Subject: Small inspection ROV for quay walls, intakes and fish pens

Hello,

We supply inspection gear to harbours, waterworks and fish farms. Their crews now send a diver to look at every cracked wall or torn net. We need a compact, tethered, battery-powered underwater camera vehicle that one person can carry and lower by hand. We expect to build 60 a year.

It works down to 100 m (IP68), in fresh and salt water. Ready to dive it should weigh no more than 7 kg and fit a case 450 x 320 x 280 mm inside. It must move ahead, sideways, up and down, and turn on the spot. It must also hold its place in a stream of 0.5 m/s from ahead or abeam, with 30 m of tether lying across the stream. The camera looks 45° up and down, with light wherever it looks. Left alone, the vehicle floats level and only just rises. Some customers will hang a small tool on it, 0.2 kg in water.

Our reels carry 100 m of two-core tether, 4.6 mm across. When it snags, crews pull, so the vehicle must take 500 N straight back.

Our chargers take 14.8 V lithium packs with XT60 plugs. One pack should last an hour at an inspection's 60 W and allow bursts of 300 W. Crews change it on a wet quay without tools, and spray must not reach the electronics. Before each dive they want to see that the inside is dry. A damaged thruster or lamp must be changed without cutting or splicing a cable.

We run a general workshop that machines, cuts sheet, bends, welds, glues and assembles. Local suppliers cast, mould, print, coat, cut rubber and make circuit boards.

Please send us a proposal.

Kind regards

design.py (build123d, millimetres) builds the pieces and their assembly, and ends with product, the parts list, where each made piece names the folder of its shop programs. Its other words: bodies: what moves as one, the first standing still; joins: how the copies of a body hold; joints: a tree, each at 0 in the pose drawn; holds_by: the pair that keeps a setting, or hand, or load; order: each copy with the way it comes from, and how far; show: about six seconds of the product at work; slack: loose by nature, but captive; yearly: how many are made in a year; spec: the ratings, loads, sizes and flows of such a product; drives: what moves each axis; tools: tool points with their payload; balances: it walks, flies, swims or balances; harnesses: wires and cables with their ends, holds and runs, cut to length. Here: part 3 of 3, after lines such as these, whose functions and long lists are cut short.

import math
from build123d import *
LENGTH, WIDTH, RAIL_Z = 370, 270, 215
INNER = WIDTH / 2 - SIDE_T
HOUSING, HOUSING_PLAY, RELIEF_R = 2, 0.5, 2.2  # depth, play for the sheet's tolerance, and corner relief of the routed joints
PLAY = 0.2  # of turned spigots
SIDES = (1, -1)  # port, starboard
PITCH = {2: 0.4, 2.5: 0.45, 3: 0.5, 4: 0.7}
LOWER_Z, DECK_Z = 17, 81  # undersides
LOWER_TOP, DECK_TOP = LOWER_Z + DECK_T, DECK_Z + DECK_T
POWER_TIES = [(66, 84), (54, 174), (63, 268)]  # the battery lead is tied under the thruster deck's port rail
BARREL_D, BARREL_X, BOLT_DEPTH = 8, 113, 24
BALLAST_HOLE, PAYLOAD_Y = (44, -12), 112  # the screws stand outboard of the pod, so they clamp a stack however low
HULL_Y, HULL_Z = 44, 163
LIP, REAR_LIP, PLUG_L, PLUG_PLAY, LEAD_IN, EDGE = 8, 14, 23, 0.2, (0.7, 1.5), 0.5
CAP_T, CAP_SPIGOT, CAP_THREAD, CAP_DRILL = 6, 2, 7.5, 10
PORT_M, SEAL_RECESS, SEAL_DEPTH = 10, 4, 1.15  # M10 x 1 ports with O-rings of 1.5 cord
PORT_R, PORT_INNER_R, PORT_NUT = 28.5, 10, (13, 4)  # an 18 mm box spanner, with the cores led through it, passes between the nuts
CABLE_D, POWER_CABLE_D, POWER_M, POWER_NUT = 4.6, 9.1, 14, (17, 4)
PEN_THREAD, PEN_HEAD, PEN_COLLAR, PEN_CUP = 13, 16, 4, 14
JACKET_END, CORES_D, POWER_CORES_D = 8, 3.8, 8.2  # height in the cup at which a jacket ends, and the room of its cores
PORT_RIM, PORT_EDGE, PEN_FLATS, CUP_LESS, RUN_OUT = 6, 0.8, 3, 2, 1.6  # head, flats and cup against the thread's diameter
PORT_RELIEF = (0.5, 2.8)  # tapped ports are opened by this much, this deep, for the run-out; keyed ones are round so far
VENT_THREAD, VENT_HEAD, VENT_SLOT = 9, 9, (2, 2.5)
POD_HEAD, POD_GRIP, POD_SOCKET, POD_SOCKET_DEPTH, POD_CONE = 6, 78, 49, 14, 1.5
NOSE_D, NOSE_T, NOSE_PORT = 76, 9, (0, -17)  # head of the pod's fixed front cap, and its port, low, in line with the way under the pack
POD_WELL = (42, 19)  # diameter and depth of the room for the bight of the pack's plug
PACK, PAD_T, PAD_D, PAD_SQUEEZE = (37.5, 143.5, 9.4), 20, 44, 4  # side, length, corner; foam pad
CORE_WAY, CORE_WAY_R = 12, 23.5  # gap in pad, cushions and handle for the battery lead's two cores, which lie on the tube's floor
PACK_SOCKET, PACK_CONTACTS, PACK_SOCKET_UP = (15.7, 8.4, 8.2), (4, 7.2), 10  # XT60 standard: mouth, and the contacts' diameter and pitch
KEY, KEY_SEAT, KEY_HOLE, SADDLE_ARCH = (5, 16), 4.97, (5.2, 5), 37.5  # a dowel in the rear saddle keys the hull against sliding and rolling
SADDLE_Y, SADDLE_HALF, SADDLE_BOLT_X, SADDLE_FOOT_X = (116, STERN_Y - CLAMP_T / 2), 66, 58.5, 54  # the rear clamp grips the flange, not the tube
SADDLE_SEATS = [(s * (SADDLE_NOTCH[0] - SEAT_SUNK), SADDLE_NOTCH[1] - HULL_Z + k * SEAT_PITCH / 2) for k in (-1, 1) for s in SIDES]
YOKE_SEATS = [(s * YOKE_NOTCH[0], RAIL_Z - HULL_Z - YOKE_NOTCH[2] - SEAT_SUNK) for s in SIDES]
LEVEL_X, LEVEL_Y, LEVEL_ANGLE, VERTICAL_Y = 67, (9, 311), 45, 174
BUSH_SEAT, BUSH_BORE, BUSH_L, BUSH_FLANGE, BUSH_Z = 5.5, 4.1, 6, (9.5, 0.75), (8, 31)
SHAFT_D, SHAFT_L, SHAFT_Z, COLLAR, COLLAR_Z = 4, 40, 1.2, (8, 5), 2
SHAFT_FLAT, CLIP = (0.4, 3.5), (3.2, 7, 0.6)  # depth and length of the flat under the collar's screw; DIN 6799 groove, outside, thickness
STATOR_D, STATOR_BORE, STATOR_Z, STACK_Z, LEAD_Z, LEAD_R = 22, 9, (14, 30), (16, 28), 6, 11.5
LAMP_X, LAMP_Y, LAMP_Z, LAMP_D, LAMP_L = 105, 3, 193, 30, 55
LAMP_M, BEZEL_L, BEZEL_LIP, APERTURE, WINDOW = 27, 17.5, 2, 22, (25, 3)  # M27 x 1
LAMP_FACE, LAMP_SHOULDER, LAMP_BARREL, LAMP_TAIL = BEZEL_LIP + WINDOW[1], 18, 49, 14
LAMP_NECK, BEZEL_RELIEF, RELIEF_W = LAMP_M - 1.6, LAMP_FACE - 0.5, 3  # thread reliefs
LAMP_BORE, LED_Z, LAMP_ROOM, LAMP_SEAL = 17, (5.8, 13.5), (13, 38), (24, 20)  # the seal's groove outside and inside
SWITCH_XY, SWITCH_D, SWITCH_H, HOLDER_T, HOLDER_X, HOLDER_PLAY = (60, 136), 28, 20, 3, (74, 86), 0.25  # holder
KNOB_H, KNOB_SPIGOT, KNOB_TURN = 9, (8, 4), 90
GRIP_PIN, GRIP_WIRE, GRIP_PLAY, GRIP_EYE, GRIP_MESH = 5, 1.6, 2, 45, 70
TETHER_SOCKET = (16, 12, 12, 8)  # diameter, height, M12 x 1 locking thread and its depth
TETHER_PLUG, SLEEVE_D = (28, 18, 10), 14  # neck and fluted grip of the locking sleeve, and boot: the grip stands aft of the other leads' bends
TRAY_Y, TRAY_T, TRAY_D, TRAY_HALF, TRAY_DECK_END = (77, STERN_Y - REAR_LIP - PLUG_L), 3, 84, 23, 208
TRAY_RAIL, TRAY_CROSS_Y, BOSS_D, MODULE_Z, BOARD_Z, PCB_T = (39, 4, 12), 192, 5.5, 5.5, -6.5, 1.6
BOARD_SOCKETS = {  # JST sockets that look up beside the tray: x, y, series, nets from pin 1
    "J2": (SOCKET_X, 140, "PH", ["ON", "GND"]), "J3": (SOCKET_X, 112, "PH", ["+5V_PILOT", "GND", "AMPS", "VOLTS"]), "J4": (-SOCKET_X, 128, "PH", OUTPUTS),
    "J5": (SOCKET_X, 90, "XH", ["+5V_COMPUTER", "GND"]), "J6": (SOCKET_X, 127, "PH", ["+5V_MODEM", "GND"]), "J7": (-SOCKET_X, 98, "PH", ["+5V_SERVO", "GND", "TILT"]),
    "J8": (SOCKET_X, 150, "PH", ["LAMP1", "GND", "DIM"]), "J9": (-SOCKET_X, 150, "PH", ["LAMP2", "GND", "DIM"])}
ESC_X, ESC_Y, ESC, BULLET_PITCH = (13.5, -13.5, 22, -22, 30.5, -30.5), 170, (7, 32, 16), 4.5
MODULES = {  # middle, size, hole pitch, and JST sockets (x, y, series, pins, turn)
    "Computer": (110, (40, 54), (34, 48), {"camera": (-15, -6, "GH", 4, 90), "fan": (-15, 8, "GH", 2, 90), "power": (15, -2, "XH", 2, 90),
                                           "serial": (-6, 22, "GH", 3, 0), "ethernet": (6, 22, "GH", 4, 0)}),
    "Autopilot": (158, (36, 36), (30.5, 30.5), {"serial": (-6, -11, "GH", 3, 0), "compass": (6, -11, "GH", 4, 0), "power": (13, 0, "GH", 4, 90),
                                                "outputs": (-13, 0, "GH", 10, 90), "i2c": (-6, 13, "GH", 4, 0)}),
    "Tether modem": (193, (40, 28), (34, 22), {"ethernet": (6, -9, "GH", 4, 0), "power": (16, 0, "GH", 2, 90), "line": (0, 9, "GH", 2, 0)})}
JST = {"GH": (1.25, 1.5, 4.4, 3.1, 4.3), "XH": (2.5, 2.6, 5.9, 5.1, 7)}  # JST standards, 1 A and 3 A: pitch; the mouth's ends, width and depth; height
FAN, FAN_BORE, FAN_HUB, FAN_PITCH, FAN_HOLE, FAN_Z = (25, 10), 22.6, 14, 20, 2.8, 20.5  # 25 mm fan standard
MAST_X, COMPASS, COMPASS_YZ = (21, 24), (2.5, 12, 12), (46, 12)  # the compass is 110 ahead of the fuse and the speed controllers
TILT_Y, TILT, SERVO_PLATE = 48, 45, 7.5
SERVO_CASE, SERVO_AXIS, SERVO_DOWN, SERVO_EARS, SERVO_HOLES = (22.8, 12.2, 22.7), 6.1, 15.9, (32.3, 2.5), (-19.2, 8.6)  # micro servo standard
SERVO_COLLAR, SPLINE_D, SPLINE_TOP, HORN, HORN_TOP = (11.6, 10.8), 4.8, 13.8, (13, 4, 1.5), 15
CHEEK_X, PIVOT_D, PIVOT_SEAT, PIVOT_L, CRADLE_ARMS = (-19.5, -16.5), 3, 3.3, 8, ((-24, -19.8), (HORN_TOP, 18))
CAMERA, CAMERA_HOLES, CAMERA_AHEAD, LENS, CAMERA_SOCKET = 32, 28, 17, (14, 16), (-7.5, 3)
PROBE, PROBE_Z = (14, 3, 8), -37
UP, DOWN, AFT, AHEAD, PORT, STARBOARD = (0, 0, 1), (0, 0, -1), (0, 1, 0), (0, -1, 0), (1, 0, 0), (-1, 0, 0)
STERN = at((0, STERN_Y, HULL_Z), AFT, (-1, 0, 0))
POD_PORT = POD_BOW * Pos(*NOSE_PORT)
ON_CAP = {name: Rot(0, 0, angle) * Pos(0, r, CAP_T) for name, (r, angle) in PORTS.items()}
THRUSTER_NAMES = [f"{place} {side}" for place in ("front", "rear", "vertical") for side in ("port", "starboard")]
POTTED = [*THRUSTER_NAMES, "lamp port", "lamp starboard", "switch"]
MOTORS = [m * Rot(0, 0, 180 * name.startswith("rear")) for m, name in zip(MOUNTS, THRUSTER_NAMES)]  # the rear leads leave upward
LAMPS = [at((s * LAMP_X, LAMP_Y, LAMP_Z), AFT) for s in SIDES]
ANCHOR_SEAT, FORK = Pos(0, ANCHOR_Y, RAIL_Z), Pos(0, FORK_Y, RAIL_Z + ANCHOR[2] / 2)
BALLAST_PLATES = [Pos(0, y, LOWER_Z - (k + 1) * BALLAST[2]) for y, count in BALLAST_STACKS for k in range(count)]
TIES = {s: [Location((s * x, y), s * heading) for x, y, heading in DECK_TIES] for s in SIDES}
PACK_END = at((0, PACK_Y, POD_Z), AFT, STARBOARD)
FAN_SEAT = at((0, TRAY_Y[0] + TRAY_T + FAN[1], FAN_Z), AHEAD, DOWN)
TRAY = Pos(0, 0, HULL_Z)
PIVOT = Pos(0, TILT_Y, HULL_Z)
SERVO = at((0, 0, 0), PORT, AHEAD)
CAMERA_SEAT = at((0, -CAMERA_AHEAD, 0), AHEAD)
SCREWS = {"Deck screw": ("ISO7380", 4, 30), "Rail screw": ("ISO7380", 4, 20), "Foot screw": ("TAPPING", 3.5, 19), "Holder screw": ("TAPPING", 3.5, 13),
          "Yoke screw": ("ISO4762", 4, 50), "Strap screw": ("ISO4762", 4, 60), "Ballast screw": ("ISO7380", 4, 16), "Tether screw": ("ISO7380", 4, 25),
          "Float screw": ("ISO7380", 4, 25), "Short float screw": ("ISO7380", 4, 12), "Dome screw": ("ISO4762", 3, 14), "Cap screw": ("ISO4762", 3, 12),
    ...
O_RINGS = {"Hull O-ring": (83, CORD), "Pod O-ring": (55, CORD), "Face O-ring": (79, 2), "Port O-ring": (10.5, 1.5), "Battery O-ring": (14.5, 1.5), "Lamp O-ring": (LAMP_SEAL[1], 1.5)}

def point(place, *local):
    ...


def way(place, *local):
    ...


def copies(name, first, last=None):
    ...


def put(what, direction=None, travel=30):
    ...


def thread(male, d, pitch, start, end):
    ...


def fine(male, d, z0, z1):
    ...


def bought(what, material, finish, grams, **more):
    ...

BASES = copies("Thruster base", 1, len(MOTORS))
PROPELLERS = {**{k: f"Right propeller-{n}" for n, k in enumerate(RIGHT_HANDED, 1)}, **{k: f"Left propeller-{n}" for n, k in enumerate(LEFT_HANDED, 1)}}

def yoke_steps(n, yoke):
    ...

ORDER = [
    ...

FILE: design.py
    {"group": "lower deck", "steps": [
        put("Lower deck-1"), put(copies("Ballast insert", 1, 4), UP), put(copies("Barrel nut", 1, 4) + copies("Barrel nut", 9, 12), UP), put("Pod key-1", UP),
        put("@battery cradle 1", UP), put("@battery cradle 2", UP), put("@pod", UP, 50), put("@battery strap 1", UP, 50), put("@battery strap 2", UP, 50),
        put(copies("Strap screw", 1, 4), DOWN, 60)]},  # the pod stays clamped: only its rear cap and the pack come out
    {"group": "thruster deck", "steps": [
        put("Thruster deck-1"), put(copies("Barrel nut", 5, 8) + copies("Barrel nut", 13, 16), UP), put("@hull saddle 1", UP), put("@hull saddle 2", UP), put("Hull key-1", UP),
        put(copies("Foot screw", 13, 16), DOWN), *[step for n in range(1, 5) for step in (put(f"@thruster {n}", UP), put(copies("Foot screw", 2 * n - 1, 2 * n), DOWN))]]},
    {"group": "bow", "steps": [put("Dome flange-1"), put(copies("Hull O-ring", 1, 2), AFT), put("Face O-ring-1", AHEAD), put("Dome-1", AHEAD),
                               put("Dome ring-1", AHEAD, 50), put(copies("Dome screw", 1, 6), AHEAD)]},
    {"group": "hull", "steps": [put("Main tube-1"), put("@bow", AHEAD), put("Retaining screw-1", PORT), put("Retaining screw-2", STARBOARD)]},
    {"group": "power", "steps": [put("Power board-1"), put(copies("Speed controller", 1, 6), DOWN)]},
    {"group": "camera", "steps": [put("Camera cradle-1"), put("Camera-1", AHEAD), put(copies("Board screw", 17, 20), AHEAD)]},
    {"group": "stern", "steps": [put("Rear flange-1"), put(copies("Hull O-ring", 3, 4), AHEAD), put("Face O-ring-2", AFT)]},
    {"group": "electronics", "steps": [
        put("Tray-1"), put("@stern", AFT), put(copies("Tray screw", 1, 4), AHEAD, 12), put("@power", DOWN, 50), put(copies("Board screw", 13, 16), DOWN), put("Leak probe-1", DOWN),
        put(["Fan frame-1", "Fan rotor-1"], UP, 40), put(copies("Fan screw", 1, 2), AFT),
        {"put": ["Computer-1"], "path": [[0, FAN[1], 0], [0, 0, 50]]},  # its front edge slides under the fan
        put(["Autopilot-1", "Tether modem-1"], UP, 50), put(copies("Board screw", 1, 12), UP), put("Compass-1", PORT),
        put(["Servo case-1", "Servo output-1"], UP, 50), put(copies("Servo screw", 1, 2), PORT), put("Servo horn-1", PORT),
        put("@camera", AHEAD, 40), put("Horn screw-1", PORT), put("Pivot pin-1", STARBOARD)]},
    {"group": "front yoke", "steps": [put("@hull yoke 1"), put("Switch holder-1", AFT), put(copies("Holder screw", 1, 2), AFT), put("@switch", AFT)]},
    put("Starboard plate-1"), put("@lower deck", PORT), put(copies("Deck screw", 9, 12), STARBOARD, 40),
    {"put": ["@thruster deck"], "path": [[HOUSING + PLAY, 0, 0], [0, 0, 150]]}, put(copies("Deck screw", 13, 16), STARBOARD, 40),
    put("Port plate-1", PORT), put(copies("Deck screw", 1, 8), PORT, 40),
    put("@electronics", UP, 110), *yoke_steps(2, "@hull yoke 2"),
    put("@thruster 5", UP, 80), put(copies("Foot screw", 9, 10), PORT), put("@thruster 6", UP, 80), put(copies("Foot screw", 11, 12), STARBOARD),
    put("@lamp clamp 1", UP, 60), put(copies("Foot screw", 17, 18), PORT), put("@lamp clamp 2", UP, 60), put(copies("Foot screw", 19, 20), STARBOARD),
    {"group": "cap", "steps": [  # held behind its flange, within reach of the leads
        put("Rear cap-1"), put([*copies("Port O-ring", 1, 12), "Battery O-ring-2"], AFT), put("@battery penetrator 2", AFT), put("Battery nut-1", AHEAD),
        *[put(f"@penetrator {n + 1}", AFT) for n in range(len(POTTED))], put(["Depth sensor-1", "Tether socket-1", "Vent plug-1"], AFT), put(copies("Port nut", 1, 11), AHEAD)]},
    put("@cap", AFT), put(copies("Cap screw", 1, 6), AFT),
    put("@hull", AHEAD, 260), put("Retaining screw-3", STARBOARD), put("Retaining screw-4", PORT), *yoke_steps(1, "@front yoke"),  # the tube slides over the open front saddle
    put("Tether bar-1", UP), put(copies("Rail screw", 3, 4), PORT), put(copies("Rail screw", 7, 8), STARBOARD), put("Tether anchor-1", UP), put(copies("Tether screw", 1, 2), UP),
    put("@pack", AFT, 200), put("@pod stern", AFT, 40), put("Thumb screw-1", PORT, 15), put("Thumb screw-2", STARBOARD, 15),
    put("Float-1", UP), put(copies("Float washer", 1, 6), UP), put(copies("Float screw", 1, 4) + copies("Short float screw", 1, 2), UP, 40),
    *[put(name, DOWN) for name in copies("Ballast plate", 1, len(BALLAST_PLATES))], put(copies("Ballast screw", 1, 4), DOWN, 40),
    put("Tether plug-1", AFT), put("Cable grip-1", AFT), put("Fork screw-1", STARBOARD, 32), put("Fork nut-1", PORT, 12),
]

# Supply: pack 14.8 V, whose own board cuts off a lasting 30 A -> XT60 in the pod -> battery lead -> J1 -> 30 A fuse -> shunt -> high-side switch, which the main switch (J2) opens.
# VBUS 14.8 V, held to 24 A by the autopilot, which is four thrusters at full thrust and all the rest: a 12 A fuse each, which bears 9 A for good -> six speed controllers,
# limited to 8.5 A -> thruster leads (5 A, 8.5 A peak); a 1.5 A fuse each -> lamps on J8 and J9 (0.8 A).
# +5V, 3 A from the converter, with a fuse under each plug's rating: 2 A -> computer with camera and fan (J5, 1.1 A on 3 A contacts);
# 0.75 A each -> autopilot (J3, 0.2 A) and tether modem (J6, 0.3 A), on 1 A contacts; 1.5 A -> tilt servo (J7, 0.7 A stalled, on 2 A contacts).
# Signals: autopilot -> J4 -> controllers, lamps and servo; leak probe (J10), compass and depth sensor -> autopilot -> computer -> modem -> tether socket.
def lead(on, place, out):
    return {"on": on, "by": "lead", "at": list(place), "out": list(out)}


def on_board(ref):
    return {"board": "Power board-1", "ref": ref, "keyed": "coloured housings"}


def on_module(name, socket):
    middle, _, _, sockets = MODULES[name]
    x, y, series, pins, turn = sockets[socket]
    return {"on": f"{name}-1", "by": f"JST {series} {pins}", "at": [x, middle + y, HULL_Z + MODULE_Z + PCB_T + JST[series][-1]], "out": UP, "row": AFT if turn else PORT,
            "keyed": "coloured housings"}


def inside(x, y, z):
    return [x, y, HULL_Z + z]


def tie(on, place, along=AFT):
    return {"tie": on, "at": place, "along": along}


def snapped(piece, n, seat):
    return {"by": f"{piece}-{n}", "at": inside(seat[0], SADDLE_Y[n - 1], seat[1]), "along": AFT}


def stripped(body, cup, d=CABLE_D):
    """Where the cores go on singly: the jacket is cut back 2.5 diameters from there, and so ends in the resin."""
    return {"on": body, "by": "strip", "at": point(cup, 0, 0, JACKET_END - 2.5 * d), "along": way(cup, 0, 0, -1)}


def cast_in(resin, cup):
    return {"by": resin, "at": point(cup, 0, 0, (JACKET_END + PEN_HEAD) / 2), "along": way(cup, 0, 0, -1)}


def bare(a, b, size, cores, amps):
    return [[net, f"{a}.{k}", f"{b}.{k}", f"{size} {colour}", amps] for k, (net, colour) in enumerate(cores, 1)]


def jacketed(a, b, kind, d, cores, amps):
    return [{"kind": kind, "d": d, "from": a, "to": b, "cores": [[net, str(k), str(k), colour, amps] for k, (net, colour) in enumerate(cores, 1)]}]


def through_cap(name, source, holds, outer, inner, socket, kind, size, cores, amps, tail=None):
    """A cable from a unit outside; its jacket ends in the penetrator's resin (and at tail in the unit's), and its cores go on to a plug."""
    port, n = STERN * ON_CAP[name], POTTED.index(name) + 1
    strip = stripped(f"Penetrator-{n}", port)
    return {"name": f"{name} lead", "after": "Cap screw-6",
            "ends": {"unit": source, **({"tail": tail} if tail else {}), "strip": strip, "plug": {**socket, "fitted_in_place": True}},  # after threading the penetrator
            "holds": {**holds, "pot": cast_in(f"Potting-{n}", port)}, "runs": [["unit", *outer, "pot", 15.5, "strip", *inner, "plug"]],
            "cables": jacketed("tail" if tail else "unit", "strip", kind, CABLE_D, cores, amps),
            "wires": bare("strip", "plug", size, cores, amps) + (bare("unit", "tail", size, cores, amps) if tail else [])}


def thruster_lead(k):
    s, name, motor = SIDES[k % 2], THRUSTER_NAMES[k], MOTORS[k]
    plate, inboard = f"{name.split()[1].title()} plate-1", s * (INNER - CABLE_D / 2 - PLAY)
    deck = {f"d{n}": tie("Thruster deck-1", point(place, 0, 0, DECK_TOP + CABLE_D / 2 + PLAY), way(place, 0, 1, 0)) for n, place in enumerate(TIES[s], 1)}
    holds, outer, inner = [
        ({**deck, **{f"t{n}": snapped("Hull saddle", n, SADDLE_SEATS[k % 2]) for n in (1, 2)}},
         [37, "d1", 39.5, "d2", 55, "t1", 139, "t2", 127, [s * 52, 290, 109], [s * 36, 314, 124], [s * 19, 296, 138]], [68, inside(s * 16, 225, -20)]),
        ({}, [142, [s * 71, 310, 150], [s * 68, 326, 160], [s * 48, 342, 159], [s * 28, 322, 155]], [68, inside(s * 24, 225, -12)]),
        ({"t1": tie(plate, [inboard, VERTICAL_Y + 28, 200.5]), "t2": tie(plate, [inboard, 268, 168])},
         [42, [s * 116, VERTICAL_Y + 6, 199], "t1", 77, "t2", 147, [s * 108, 300, 168], [s * 70, 316, 170], [s * 34, 302, 172]], [73, inside(s * 28, 225, -2)]),
    ][k // 2]
    socket = {"on": f"Speed controller-{k + 1}", "by": "bullet", "at": inside(ESC_X[k], ESC_Y + ESC[1] / 2, BOARD_Z - PCB_T - ESC[2] / 2 - 1), "out": AFT, "row": UP,
              "pitch": BULLET_PITCH, "keyed": "numbered sleeves"}
    return through_cap(name, lead(f"Stator-{k + 1}", point(motor, 0, -LEAD_R, LEAD_Z), way(motor, 0, -1, 0)), holds, outer, inner, socket,
                       "3x0.5 PUR cable", "0.5 mm2 flex", [(f"{phase}{k + 1}", colour) for phase, colour in zip("UVW", ("blue", "green", "white"))], 5)


def lamp_lead(n):
    s, lamp = SIDES[n - 1], LAMPS[n - 1]
    holds = {"t1": {**snapped("Hull yoke", 1, YOKE_SEATS[n - 1]), "after": "Yoke screw-2"}, "t2": snapped("Hull yoke", 2, YOKE_SEATS[n - 1])}
    return through_cap(POTTED[5 + n], lead(f"LED module-{n}", point(lamp, 0, 0, LED_Z[1]), AFT), holds,
                       [22.1, "tail", 120, [s * 98, 76, 195], [s * 55, 92, 206], "t1", 139, "t2", 111, [s * 50, 288, 204], [s * 34, 306, 196], [s * 18, 292, 187]],
                       [136, inside(s * 21, 200, 27), inside(s * 27, 160, 24)], on_board(f"J{7 + n}"), "3x0.2 PUR cable", "0.2 mm2 flex",
                       [(f"LAMP{n}", "red"), ("GND", "black"), ("DIM", "yellow")], 0.8, stripped(f"Lamp body-{n}", lamp * Pos(0, 0, LAMP_L - PEN_HEAD)))


def loom(name, a, b, via, nets, size="AWG26", amps=0.1, after="Pivot pin-1"):
    colours = {"+5V": "red", "GND": "black"}
    signals = ["white", "green", "yellow", "blue", "orange", "violet", "grey", "brown", "pink", "white"]
    return {"name": name, "after": after, "ends": {"a": a, "b": b},
            "runs": [{"via": ["a", *via, "b"], **({"cover": "twisted"} if name in ("ethernet", "camera", "tether pigtail") else {})}],
            "wires": [[net, f"a.{k}", f"b.{k}", f"{size} {colours.get(net.split('_')[0], signals[k - 1])}", amps] for k, net in enumerate(nets, 1)]}

def from_board(name, ref, other, via, amps=0.1, size="AWG26"):
    return loom(name, on_board(ref), other, via, BOARD_SOCKETS[ref][-1], size, amps)


LINE, POWER = [("LINE_A", "white"), ("LINE_B", "green")], [("GND", "black"), ("VBAT", "red")]
HARNESSES = [
    *[thruster_lead(k) for k in range(6)], lamp_lead(1), lamp_lead(2),
    through_cap("switch", lead("Main switch-1", (*SWITCH_XY, RAIL_Z - PEN_THREAD), DOWN),
                {"t1": snapped("Hull saddle", 2, SADDLE_SEATS[2])},
                [180, [58, 146, 154], [52, 186, 122], "t1", 127, [46, 292, 124], [29, 312, 141], [12, 298, 155]],
                [150, inside(17, 220, 12), inside(19, 180, 21), inside(22, 148, 21)], on_board("J2"), "2x0.2 PUR cable", "0.2 mm2 flex", [("ON", "brown"), ("GND", "black")], 0.01),
    {"name": "tether", "after": "Fork nut-1",  # a slack bight lets the grip swing without a pull on the plug
     "ends": {"reel": {"by": "open", "at": point(FORK, 0, 0, -GRIP_EYE - GRIP_MESH - 20), "out": UP, "body": "grip"},  # it goes on for 100 m
              "plug": {"on": "Tether socket-1", "drawn": "Tether plug-1", "by": "M12 4", "at": point(STERN * ON_CAP["tether"], 0, 0, TETHER_SOCKET[1] + sum(TETHER_PLUG)), "out": AFT}},
     "holds": {"grip": {"by": "Cable grip-1", "at": point(FORK, 0, 0, -GRIP_EYE - 2), "along": UP}},
     "runs": [["reel", 88, "grip", 170, [-16, 373, 198], [-42, 376, 196], [-52, 376, 172], [-36, 370, 156], [-10, 356, 166], "plug"]],
     "cables": jacketed("reel", "plug", "2x0.14 aramid-reinforced PUR cable", CABLE_D, LINE, 0.05)},
    loom("tether pigtail", on_module("Tether modem", "line"), lead("Tether socket-1", point(STERN * ON_CAP["tether"], 0, 0, -PEN_THREAD), AHEAD),
         [60, inside(0, 215, 27)], [net for net, _ in LINE], after="Cap screw-6"),
    {"name": "battery lead", "after": "Cap screw-6",  # runs between two fixed caps; in the pod its cores lie under the pack, and unplugged they hang out of the tube's mouth
     "ends": {"pack": {"on": "Battery pack-1", "by": "XT60", "at": point(PACK_END, 0, PACK_SOCKET_UP, 0), "out": AFT, "row": PORT, "fitted_in_place": True, "after": "@pack"},
              "pod": stripped("Battery penetrator-1", POD_PORT, POWER_CABLE_D), "hull": stripped("Battery penetrator-2", STERN * ON_CAP["battery"], POWER_CABLE_D),
              "board": {**on_board("J1"), "fitted_in_place": True}},
     "holds": {"p1": cast_in("Battery potting-1", POD_PORT), "p2": cast_in("Battery potting-2", STERN * ON_CAP["battery"]),
               **{f"t{n}": tie("Thruster deck-1", [x, y, DECK_Z - POWER_CABLE_D / 2 - PLAY]) for n, (x, y) in enumerate(POWER_TIES, 1)}},
     "runs": [["pack", 226, *[point(PACK_END, 0, *p) for p in ((-6, 29), (-CORE_WAY_R, 4), (-CORE_WAY_R, -70), (-CORE_WAY_R, 4 - PACK[1]))], "pod", 26.8,
               "p1", 140, [9, 41, 51], [33, 30, 61], [57, 41, 71], [66, 66, 75], "t1", 92, "t2", 95,
               "t3", 212, [63, 312, 73], [55, 340, 81], [31, 353, 105], [6, 338, 130], "p2", 26.8, "hull", 57, "board"]],
     "cables": jacketed("pod", "hull", "2x3.3 PUR cable", POWER_CABLE_D, POWER, 24),
     "wires": bare("pack", "pod", "3.3 mm2 flex", POWER, 24) + bare("hull", "board", "3.3 mm2 flex", POWER, 24)},
    from_board("autopilot supply", "J3", on_module("Autopilot", "power"), [80, inside(22, 118, 24), inside(13, 150, 28)], 0.2),
    from_board("outputs", "J4", on_module("Autopilot", "outputs"), [70, inside(-25, 131, 22), inside(-14, 152, 30)]),
    from_board("computer supply", "J5", on_module("Computer", "power"), [50, inside(22, 98, 25)], 1.1, "AWG22"),
    from_board("modem supply", "J6", on_module("Tether modem", "power"), [95, inside(35, 135, 15), inside(35, 165, 15), inside(20, 188, 22)], 0.3),
    from_board("servo", "J7", lead("Servo case-1", point(PIVOT * SERVO, SERVO_AXIS - SERVO_CASE[0], 0, 4 - SERVO_DOWN), AFT), [55, inside(-26, 90, 16), inside(-19, 79, 11)], 0.3),
    loom("serial", on_module("Computer", "serial"), on_module("Autopilot", "serial"), [27, inside(-6, 139, 24)], ["TX>RX", "RX>TX", "GND"]),
    loom("ethernet", on_module("Computer", "ethernet"), on_module("Tether modem", "ethernet"), [65, inside(5, 142, 25), inside(5, 174, 25)], ["TD+", "TD-", "RD+", "RD-"]),
    loom("depth sensor", on_module("Autopilot", "i2c"), lead("Depth sensor-1", point(STERN * ON_CAP["sensor"], 0, 0, -PEN_THREAD), AHEAD),
         [100, inside(-9, 182, 24), inside(-10, 215, 14)], ["+5V", "SCL", "SDA", "GND"], after="Cap screw-6"),
    loom("compass", on_module("Autopilot", "compass"), lead("Compass-1", inside(MAST_X[1] + COMPASS[0], *COMPASS_YZ), (0.5, 0.866, 0)),
         [128, inside(10, 136, 31), inside(22, 100, 29), inside(31, 79, 12)], ["+5V", "SCL", "SDA", "GND"], "AWG28"),
    loom("fan", on_module("Computer", "fan"), lead("Fan frame-1", point(TRAY * FAN_SEAT, 0, -FAN[0] / 2, 1), STARBOARD),
         [50, inside(-17, 112, 29), inside(-21, 96, 27)], ["+5V", "GND"], "AWG28"),
    loom("leak probe", on_board("J10"), lead("Leak probe-1", inside(0, TRAY_Y[0] + TRAY_T + PROBE[1], PROBE_Z), AFT), [31, inside(-5, 93, -32)], ["PROBE", "GND"]),
    loom("camera", on_module("Computer", "camera"), lead("Camera-1", point(PIVOT * CAMERA_SEAT, *CAMERA_SOCKET, -2.3), UP),
         [112, inside(-20, 94, 20), inside(-21, 78, 21), inside(-12, 58, 24), inside(-8, 38, 22)], ["+5V", "D-", "D+", "GND"], "AWG30 flex", 0.2),
]

ALUMINIUM, ANODISED, FRAME, BLACK = "aluminium 6061-T6", "#24262b anodised", "#3c424c plastic", "#1c1d21 plastic"
MADE = {
    ("HDPE", FRAME): ["Starboard plate", "Port plate", "Lower deck", "Thruster deck", "Thruster bracket"],
    ("foam", "#f7e84a paint"): ["Float"],
    ("foam", BLACK): ["Pack pad", "Pack cushion"],
    ("PVC", BLACK): ["Hull saddle", "Hull yoke", "Battery cradle", "Battery strap"],  # rigid sheet, on which the liners' glue holds
    ("acetal (POM)", BLACK): ["Tether bar"],
    ("rubber EPDM", "black rubber"): ["Hull liner", "Battery liner"],
    ("acrylic", "clear"): ["Main tube", "Battery tube", "Dome"],
    (ALUMINIUM, ANODISED): ["Dome flange", "Rear flange", "Dome ring", "Rear cap", "Battery front cap", "Battery rear cap", "Penetrator", "Battery penetrator", "Vent plug",
                            "Bearing tube", "Rotor disc", "Lamp body", "Jacking ring"],
    (ALUMINIUM, "anodised aluminium"): ["Lamp bezel"],
    ("PA12", BLACK): ["Thruster base", "Nozzle", "Right propeller", "Left propeller", "Lamp clamp", "Switch holder", "Tether anchor", "Tray", "Camera cradle",
                      "Pack handle"],
    ("stainless steel 316", "stainless steel"): ["Ballast plate"],
    ("FR4", "green plastic"): ["Power board"],
}
THREADS = {
    "Penetrator": fine(True, PORT_M, -PEN_THREAD, -RUN_OUT), "Battery penetrator": fine(True, POWER_M, -PEN_THREAD, -RUN_OUT), "Vent plug": fine(True, PORT_M, -VENT_THREAD, -RUN_OUT),
    "Battery front cap": [thread(False, POWER_M, 1, (*NOSE_PORT, POD_SOCKET_DEPTH - NOSE_T - PLUG_L), (*NOSE_PORT, -PORT_RELIEF[1]))],
    "Battery rear cap": fine(False, PORT_M, POD_WELL[1] - POD_HEAD - PLUG_L, -PORT_RELIEF[1]),
    "Rear cap": [thread(False, PORT_M, 1, point(ON_CAP["vent"], 0, 0, -PORT_RELIEF[1]), point(ON_CAP["vent"], 0, 0, -CAP_T - CAP_SPIGOT))],
    "Lamp body": fine(True, LAMP_M, LAMP_FACE, LAMP_SHOULDER - RELIEF_W), "Lamp bezel": fine(False, LAMP_M, BEZEL_RELIEF + RELIEF_W, BEZEL_L),
}
A4 = {"material": "stainless steel 316", "finish": "stainless steel"}
MOTOR = "frameless flooded brushless outrunner motor 2212, 400 KV, 14.8 V, 9 A peak, epoxy-potted, with 4.6 mm lead"
SERVO_UNIT = "micro servo 13 g with rear lead, metal gears, 5 V, 0.18 N m"
FAN_UNIT = "axial fan 25 x 25 x 10, 5 V, 4 m3/h"
SWITCH_UNIT = "rotary magnetic switch, 28 mm, reed contact 24 V 0.2 A, with detents at on and off, potted for 100 m, with lead"
STEM = fine(True, PORT_M, -PEN_THREAD, 0)

product = {
    "name": "Compact inspection ROV",
    "yearly": 60,
    "pieces": {
        **{name: {"folder": name.lower().replace(" ", "_"), "material": material, "finish": finish, **({"threads": THREADS[name]} if name in THREADS else {})}
           for (material, finish), names in MADE.items() for name in names},
        **{name: {"bought": f"{kind} {'' if kind == 'TAPPING' else 'M'}{m}x{length}", **A4} for name, (kind, m, length) in SCREWS.items()},
        **{name: {"bought": f"ORING {bore}x{cord}", "material": "rubber NBR", "finish": "black rubber"} for name, (bore, cord) in O_RINGS.items()},
        "Float washer": {"bought": "ISO7089 M4", **A4},
        "Collar screw": {"bought": "ISO4026 M2.5x3", **A4},
        "Rotor shaft": bought(f"outrunner spare shaft {SHAFT_D} x {SHAFT_L}, ground h6, with flat and clip groove, A4", *A4.values(), 3.9),
        "Rotor clip": {"bought": f"DIN6799 {CLIP[0]}", **A4},
        "Pivot pin": {"bought": f"ISO2338 {PIVOT_D}x{PIVOT_L}", **A4},
        **{name: {"bought": f"ISO2338 {KEY[0]}x{KEY[1]}", **A4} for name in ("Hull key", "Pod key")},
        "Fork nut": {"bought": f"ISO7040 M{GRIP_PIN}", **A4},
        "Thumb screw": bought("knurled thumb screw M3 x 8, with collar, head 12 x 7.5", *A4.values(), 3.6, threads=[thread(True, 3, PITCH[3], (0, 0, 0), (0, 0, -8))]),
        "Cable grip": bought("braided cable grip with one eye, for 4 to 6 mm cable, 2 kN, A4", *A4.values(), 8),
        "Insert": {"bought": "INSERT M3x6"},
        "Float insert": {"bought": "INSERT M4x6"},
        "Ballast insert": {"bought": "INSERT M4x6"},
        "Barrel nut": bought("barrel nut M4, 8 x 8, slotted, A4", *A4.values(), 2.3, threads=[thread(False, 4, PITCH[4], (-BARREL_D / 2, 0, 0), (BARREL_D / 2, 0, 0))]),
        "Port nut": bought("thin panel nut M10x1, hexagon 13, 4 thick, A4", *A4.values(), 2.2, threads=fine(False, PORT_M, 0, PORT_NUT[1])),
        "Battery nut": bought("thin panel nut M14x1, hexagon 17, 4 thick, A4", *A4.values(), 3.4, threads=fine(False, POWER_M, 0, POWER_NUT[1])),
        "Collar": bought("shaft collar DIN705 4 x 8 x 5, A4", *A4.values(), 1.4,
                         threads=[thread(False, 2.5, PITCH[2.5], (0, SHAFT_D / 2, COLLAR[1] / 2), (0, COLLAR[0] / 2, COLLAR[1] / 2))]),
        "Bush": bought("flanged plain bush 4 x 5.5 x 6, flange 9.5, plastic, for use under water", "filled pps with solid lubricant", "dark grey plastic", 0.18),
        "Stator": bought(MOTOR, "electrical steel and copper in epoxy", "dark green plastic", 27),
        "Magnet ring": bought(MOTOR, "stainless steel and coated magnets", "stainless steel", 21),
        "Potting": bought("marine epoxy potting resin, 0.5 ml", "epoxy resin", BLACK, 0.6),
        "Battery potting": bought("marine epoxy potting resin, 0.7 ml", "epoxy resin", BLACK, 0.8),
        "Battery pack": bought("lithium-ion battery pack 4S2P 18650, 14.8 V 5 Ah, 40 A peak, with 30 A protection and balancing board potted in resin, thermistor and capped XT60 socket", "lithium cells", "blue plastic", 395),
        "Relief valve": bought("pressure relief valve M10x1 for underwater housings, bore 5, opens at 0.7 bar, with hand vent", "aluminium", ANODISED, 10, threads=STEM),
        "Tether socket": bought("underwater bulkhead socket M10 for a D-hole, 4 poles, 3 A, for 300 m, with pigtails", "aluminium", ANODISED, 8,
                                threads=STEM + fine(False, TETHER_SOCKET[2], TETHER_SOCKET[1], TETHER_SOCKET[1] - TETHER_SOCKET[3])),
        "Tether plug": bought("underwater cable plug, 4 poles, 3 A, for 300 m, with long free-turning locking sleeve, moulded on the tether", "polyurethane", BLACK, 16,
                              threads=fine(True, TETHER_SOCKET[2], TETHER_SOCKET[1], TETHER_SOCKET[1] - TETHER_SOCKET[3] + 1)),
        "Depth sensor": bought("pressure and temperature sensor 30 bar, I2C, M10 bulkhead for a D-hole, with lead", "aluminium", "red paint", 8, threads=STEM),
        "Main switch": bought(SWITCH_UNIT, "acetal", BLACK, 15, threads=STEM),
        "Switch knob": bought(SWITCH_UNIT, "acetal", BLACK, 7),
        "Lamp window": bought("pressed borosilicate glass dome 22, wall 3, flange 25 x 3", "glass", "clear", 4.7),
        "LED module": bought("LED lamp module 17 mm, 1500 lm, 130 degree flood, 10 to 18 V 12 W, with PWM driver, thermal foldback and lead", "aluminium", "white plastic", 5),
        "Speed controller": bought("brushless speed controller module 20 A, 4S, reversible, with current limit set to 8.5 A, stall cut-out, solder pins, 2 mm bullet sockets", "FR4", "blue plastic", 7),
        "Computer": bought("single-board computer 54 x 40, 5 V 4 W, JST XH inlet, USB and fan outlets limited to 0.5 A, Ethernet, UART, with heat sink", "FR4", "green plastic", 32),
        "Autopilot": bought("autopilot board 36 x 36, 5 V 1 W, with gyro and accelerometer", "FR4", "dark grey plastic", 11),
        "Compass": bought("self-adhesive three-axis compass module 12 x 12, I2C, with lead", "FR4", "blue plastic", 1),
        "Fan frame": bought(FAN_UNIT, "pbt, glass-filled", BLACK, 4.6),
        "Fan rotor": bought(FAN_UNIT, "pbt, glass-filled", BLACK, 3.2),
        "Tether modem": bought("two-wire Ethernet tether modem board 40 x 28, 5 V 1.5 W", "FR4", "blue plastic", 12),
        "Camera": bought("USB board camera 32 x 32, 1080p 30 fps, M12 lens, 5 V 1 W", "FR4", BLACK, 14),
        "Leak probe": bought("self-adhesive leak probe with lead", "FR4", "white plastic", 0.5),
        "Servo case": bought(SERVO_UNIT, "pa6, glass-filled", BLACK, 12.7),
        "Servo output": bought(SERVO_UNIT, "brass", "brass", 0.7, threads=[thread(False, 2, PITCH[2], (0, 0, SPLINE_TOP), (0, 0, SPLINE_TOP - 5))]),
        "Servo horn": bought(SERVO_UNIT, "pom", "white plastic", 0.4),
    },
    "bodies": {
        "frame": ["Starboard plate-1"],
        **{f"{name} rotor": [f"{piece}-{k + 1}" for piece in ("Rotor disc", "Rotor shaft", "Rotor clip", "Magnet ring", "Collar", "Collar screw")]
           + [PROPELLERS[k], *copies("Propeller screw", 2 * k + 1, 2 * k + 2)] for k, name in enumerate(THRUSTER_NAMES)},
        "camera": ["Camera cradle-1", "Camera-1", "Servo output-1", "Servo horn-1", "Horn screw-1", "Pivot pin-1", *copies("Board screw", 17, 20)],
        "fan rotor": ["Fan rotor-1"],
        "switch knob": ["Switch knob-1"],
        "grip": ["Cable grip-1"],
    },
    "joins": [
        *[join for n, base in enumerate(BASES, 1) for join in (
            [f"Bearing tube-{n}", base, "glue"], [f"Stator-{n}", f"Bearing tube-{n}", "glue"],
            [f"Magnet ring-{n}", f"Rotor disc-{n}", "glue"], [f"Rotor shaft-{n}", f"Rotor disc-{n}", "press"],
            [f"Speed controller-{n}", "Power board-1", "solder"], *[[f"Bush-{2 * n - j}", f"Bearing tube-{n}", "press"] for j in (0, 1)],
            *[[f"Insert-{2 * n - j}", base, "press"] for j in (0, 1)])],  # all inserts are knurled and melted in
        *[[f"Potting-{n}", f"Penetrator-{n}", "glue"] for n in range(1, len(POTTED) + 1)],
        *[join for n in (1, 2) for join in (
            [f"Potting-{len(POTTED) + n}", f"Lamp body-{n}", "glue"], [f"Battery potting-{n}", f"Battery penetrator-{n}", "glue"], [f"Lamp body-{n}", f"Lamp clamp-{n}", "clamp"],
            [f"LED module-{n}", f"Lamp body-{n}", "glue"],  # heat-conducting epoxy
            [f"Insert-{12 + n}", f"Lamp clamp-{n}", "press"], [f"Float insert-{n}", f"Lamp clamp-{n}", "press"],
            [f"Hull liner-{n}", f"Hull saddle-{n}", "glue"], [f"Hull liner-{n + 2}", f"Hull yoke-{n}", "glue"],
            [f"Battery liner-{n}", f"Battery cradle-{n}", "glue"], [f"Battery liner-{n + 2}", f"Battery strap-{n}", "glue"], ["Battery tube-1", f"Battery liner-{n}", "clamp"],
            [f"Pack cushion-{n}", "Battery pack-1", "glue"], [f"Pack cushion-{n}", "Battery tube-1", "press"])],  # a push fit by hand: the foam gives 0.75 all round
        *[[name, "Lower deck-1", "press"] for name in copies("Ballast insert", 1, 4)],
        ["Main tube-1", "Hull liner-1", "clamp"], ["Hull key-1", "Hull saddle-2", "press"], ["Pod key-1", "Lower deck-1", "press"],
        ["Pivot pin-1", "Camera cradle-1", "glue"], ["Battery pack-1", "Pack handle-1", "glue"], ["Jacking ring-1", "Battery tube-1", "glue"],
        ["Pack pad-1", "Battery front cap-1", "glue"], ["Leak probe-1", "Tray-1", "glue"], ["Compass-1", "Tray-1", "glue"],  # these three are self-adhesive
    ],
    "joints": [
        *[{"name": name, "type": "hinge", "on": "frame", "moves": f"{name} rotor", "at": point(m, 0, 0, BUSH_Z[1]), "axis": way(m, 0, 0, 1)} for name, m in zip(THRUSTER_NAMES, MOTORS)],
        {"name": "camera tilt", "type": "hinge", "on": "frame", "moves": "camera", "at": [0, TILT_Y, HULL_Z], "axis": [1, 0, 0], "range": [-TILT, TILT]},
        {"name": "fan", "type": "hinge", "on": "frame", "moves": "fan rotor", "at": point(TRAY * FAN_SEAT, 0, 0, 2), "axis": list(AHEAD)},
        {"name": "main switch", "type": "hinge", "on": "frame", "moves": "switch knob", "at": [*SWITCH_XY, RAIL_Z + SWITCH_H - KNOB_H], "axis": list(DOWN), "range": [0, KNOB_TURN],
         "holds_by": ["Main switch-1", "Switch knob-1"]},
        {"name": "grip swing", "type": "hinge", "on": "frame", "moves": "grip", "at": point(FORK, 0, 0, 0), "axis": list(PORT), "slack": True},
    ],
    "drives": [  # 400 KV is 0.024 N m an amp: 5 A rated, 8.5 A peak; at 4000 rpm about 15 N of thrust in a nozzle, less 1 N for its guard rings
        *[{"joint": name, "by": [f"Stator-{n}", f"Magnet ring-{n}"], "rated": 0.12, "peak": 0.2, "speed": 24000} for n, name in enumerate(THRUSTER_NAMES, 1)],
        {"joint": "camera tilt", "by": ["Servo case-1", "Servo output-1"], "rated": 0.06, "peak": 0.18, "speed": 60},
    ],
    "tools": [{"on": "Lower deck-1", "at": [0, PAYLOAD_Y, LOWER_Z], "payload_kg": 0.2}],  # its weight in water, carried on the ballast screws in place of three plates
    "balances": True,
    "order": ORDER,
    "harnesses": HARNESSES,
    "show": [
        {"move": {"main switch": KNOB_TURN}, "seconds": 0.5},
        {"light": True, "seconds": 0.3},
        {"move": {"vertical port": 1080, "vertical starboard": -1080, "camera tilt": TILT, "fan": 1800}, "seconds": 1.5},
        {"move": {"front port": -1440, "front starboard": 1440, "rear port": -1440, "rear starboard": 1440, "camera tilt": 0, "fan": 4200}, "seconds": 2},
        {"move": {"front port": -2160, "front starboard": 720, "rear port": -2160, "rear starboard": 720, "camera tilt": -TILT, "fan": 6000}, "seconds": 1.5},
        {"move": {"vertical port": 0, "vertical starboard": 0, "camera tilt": 0, "fan": 7800}, "seconds": 1.5},
    ],
    "spec": {"size": [276, 386, 240], "grams": 6200,
             "volts": 14.8, "watts": 300, "run_hours": 1, "ip": 68,  # watts at full power, but the hour at an inspection's 60 W
             "loads": [{"on": "Tether anchor-1", "newtons": 500, "way": [0, 1, 0]}]},
}
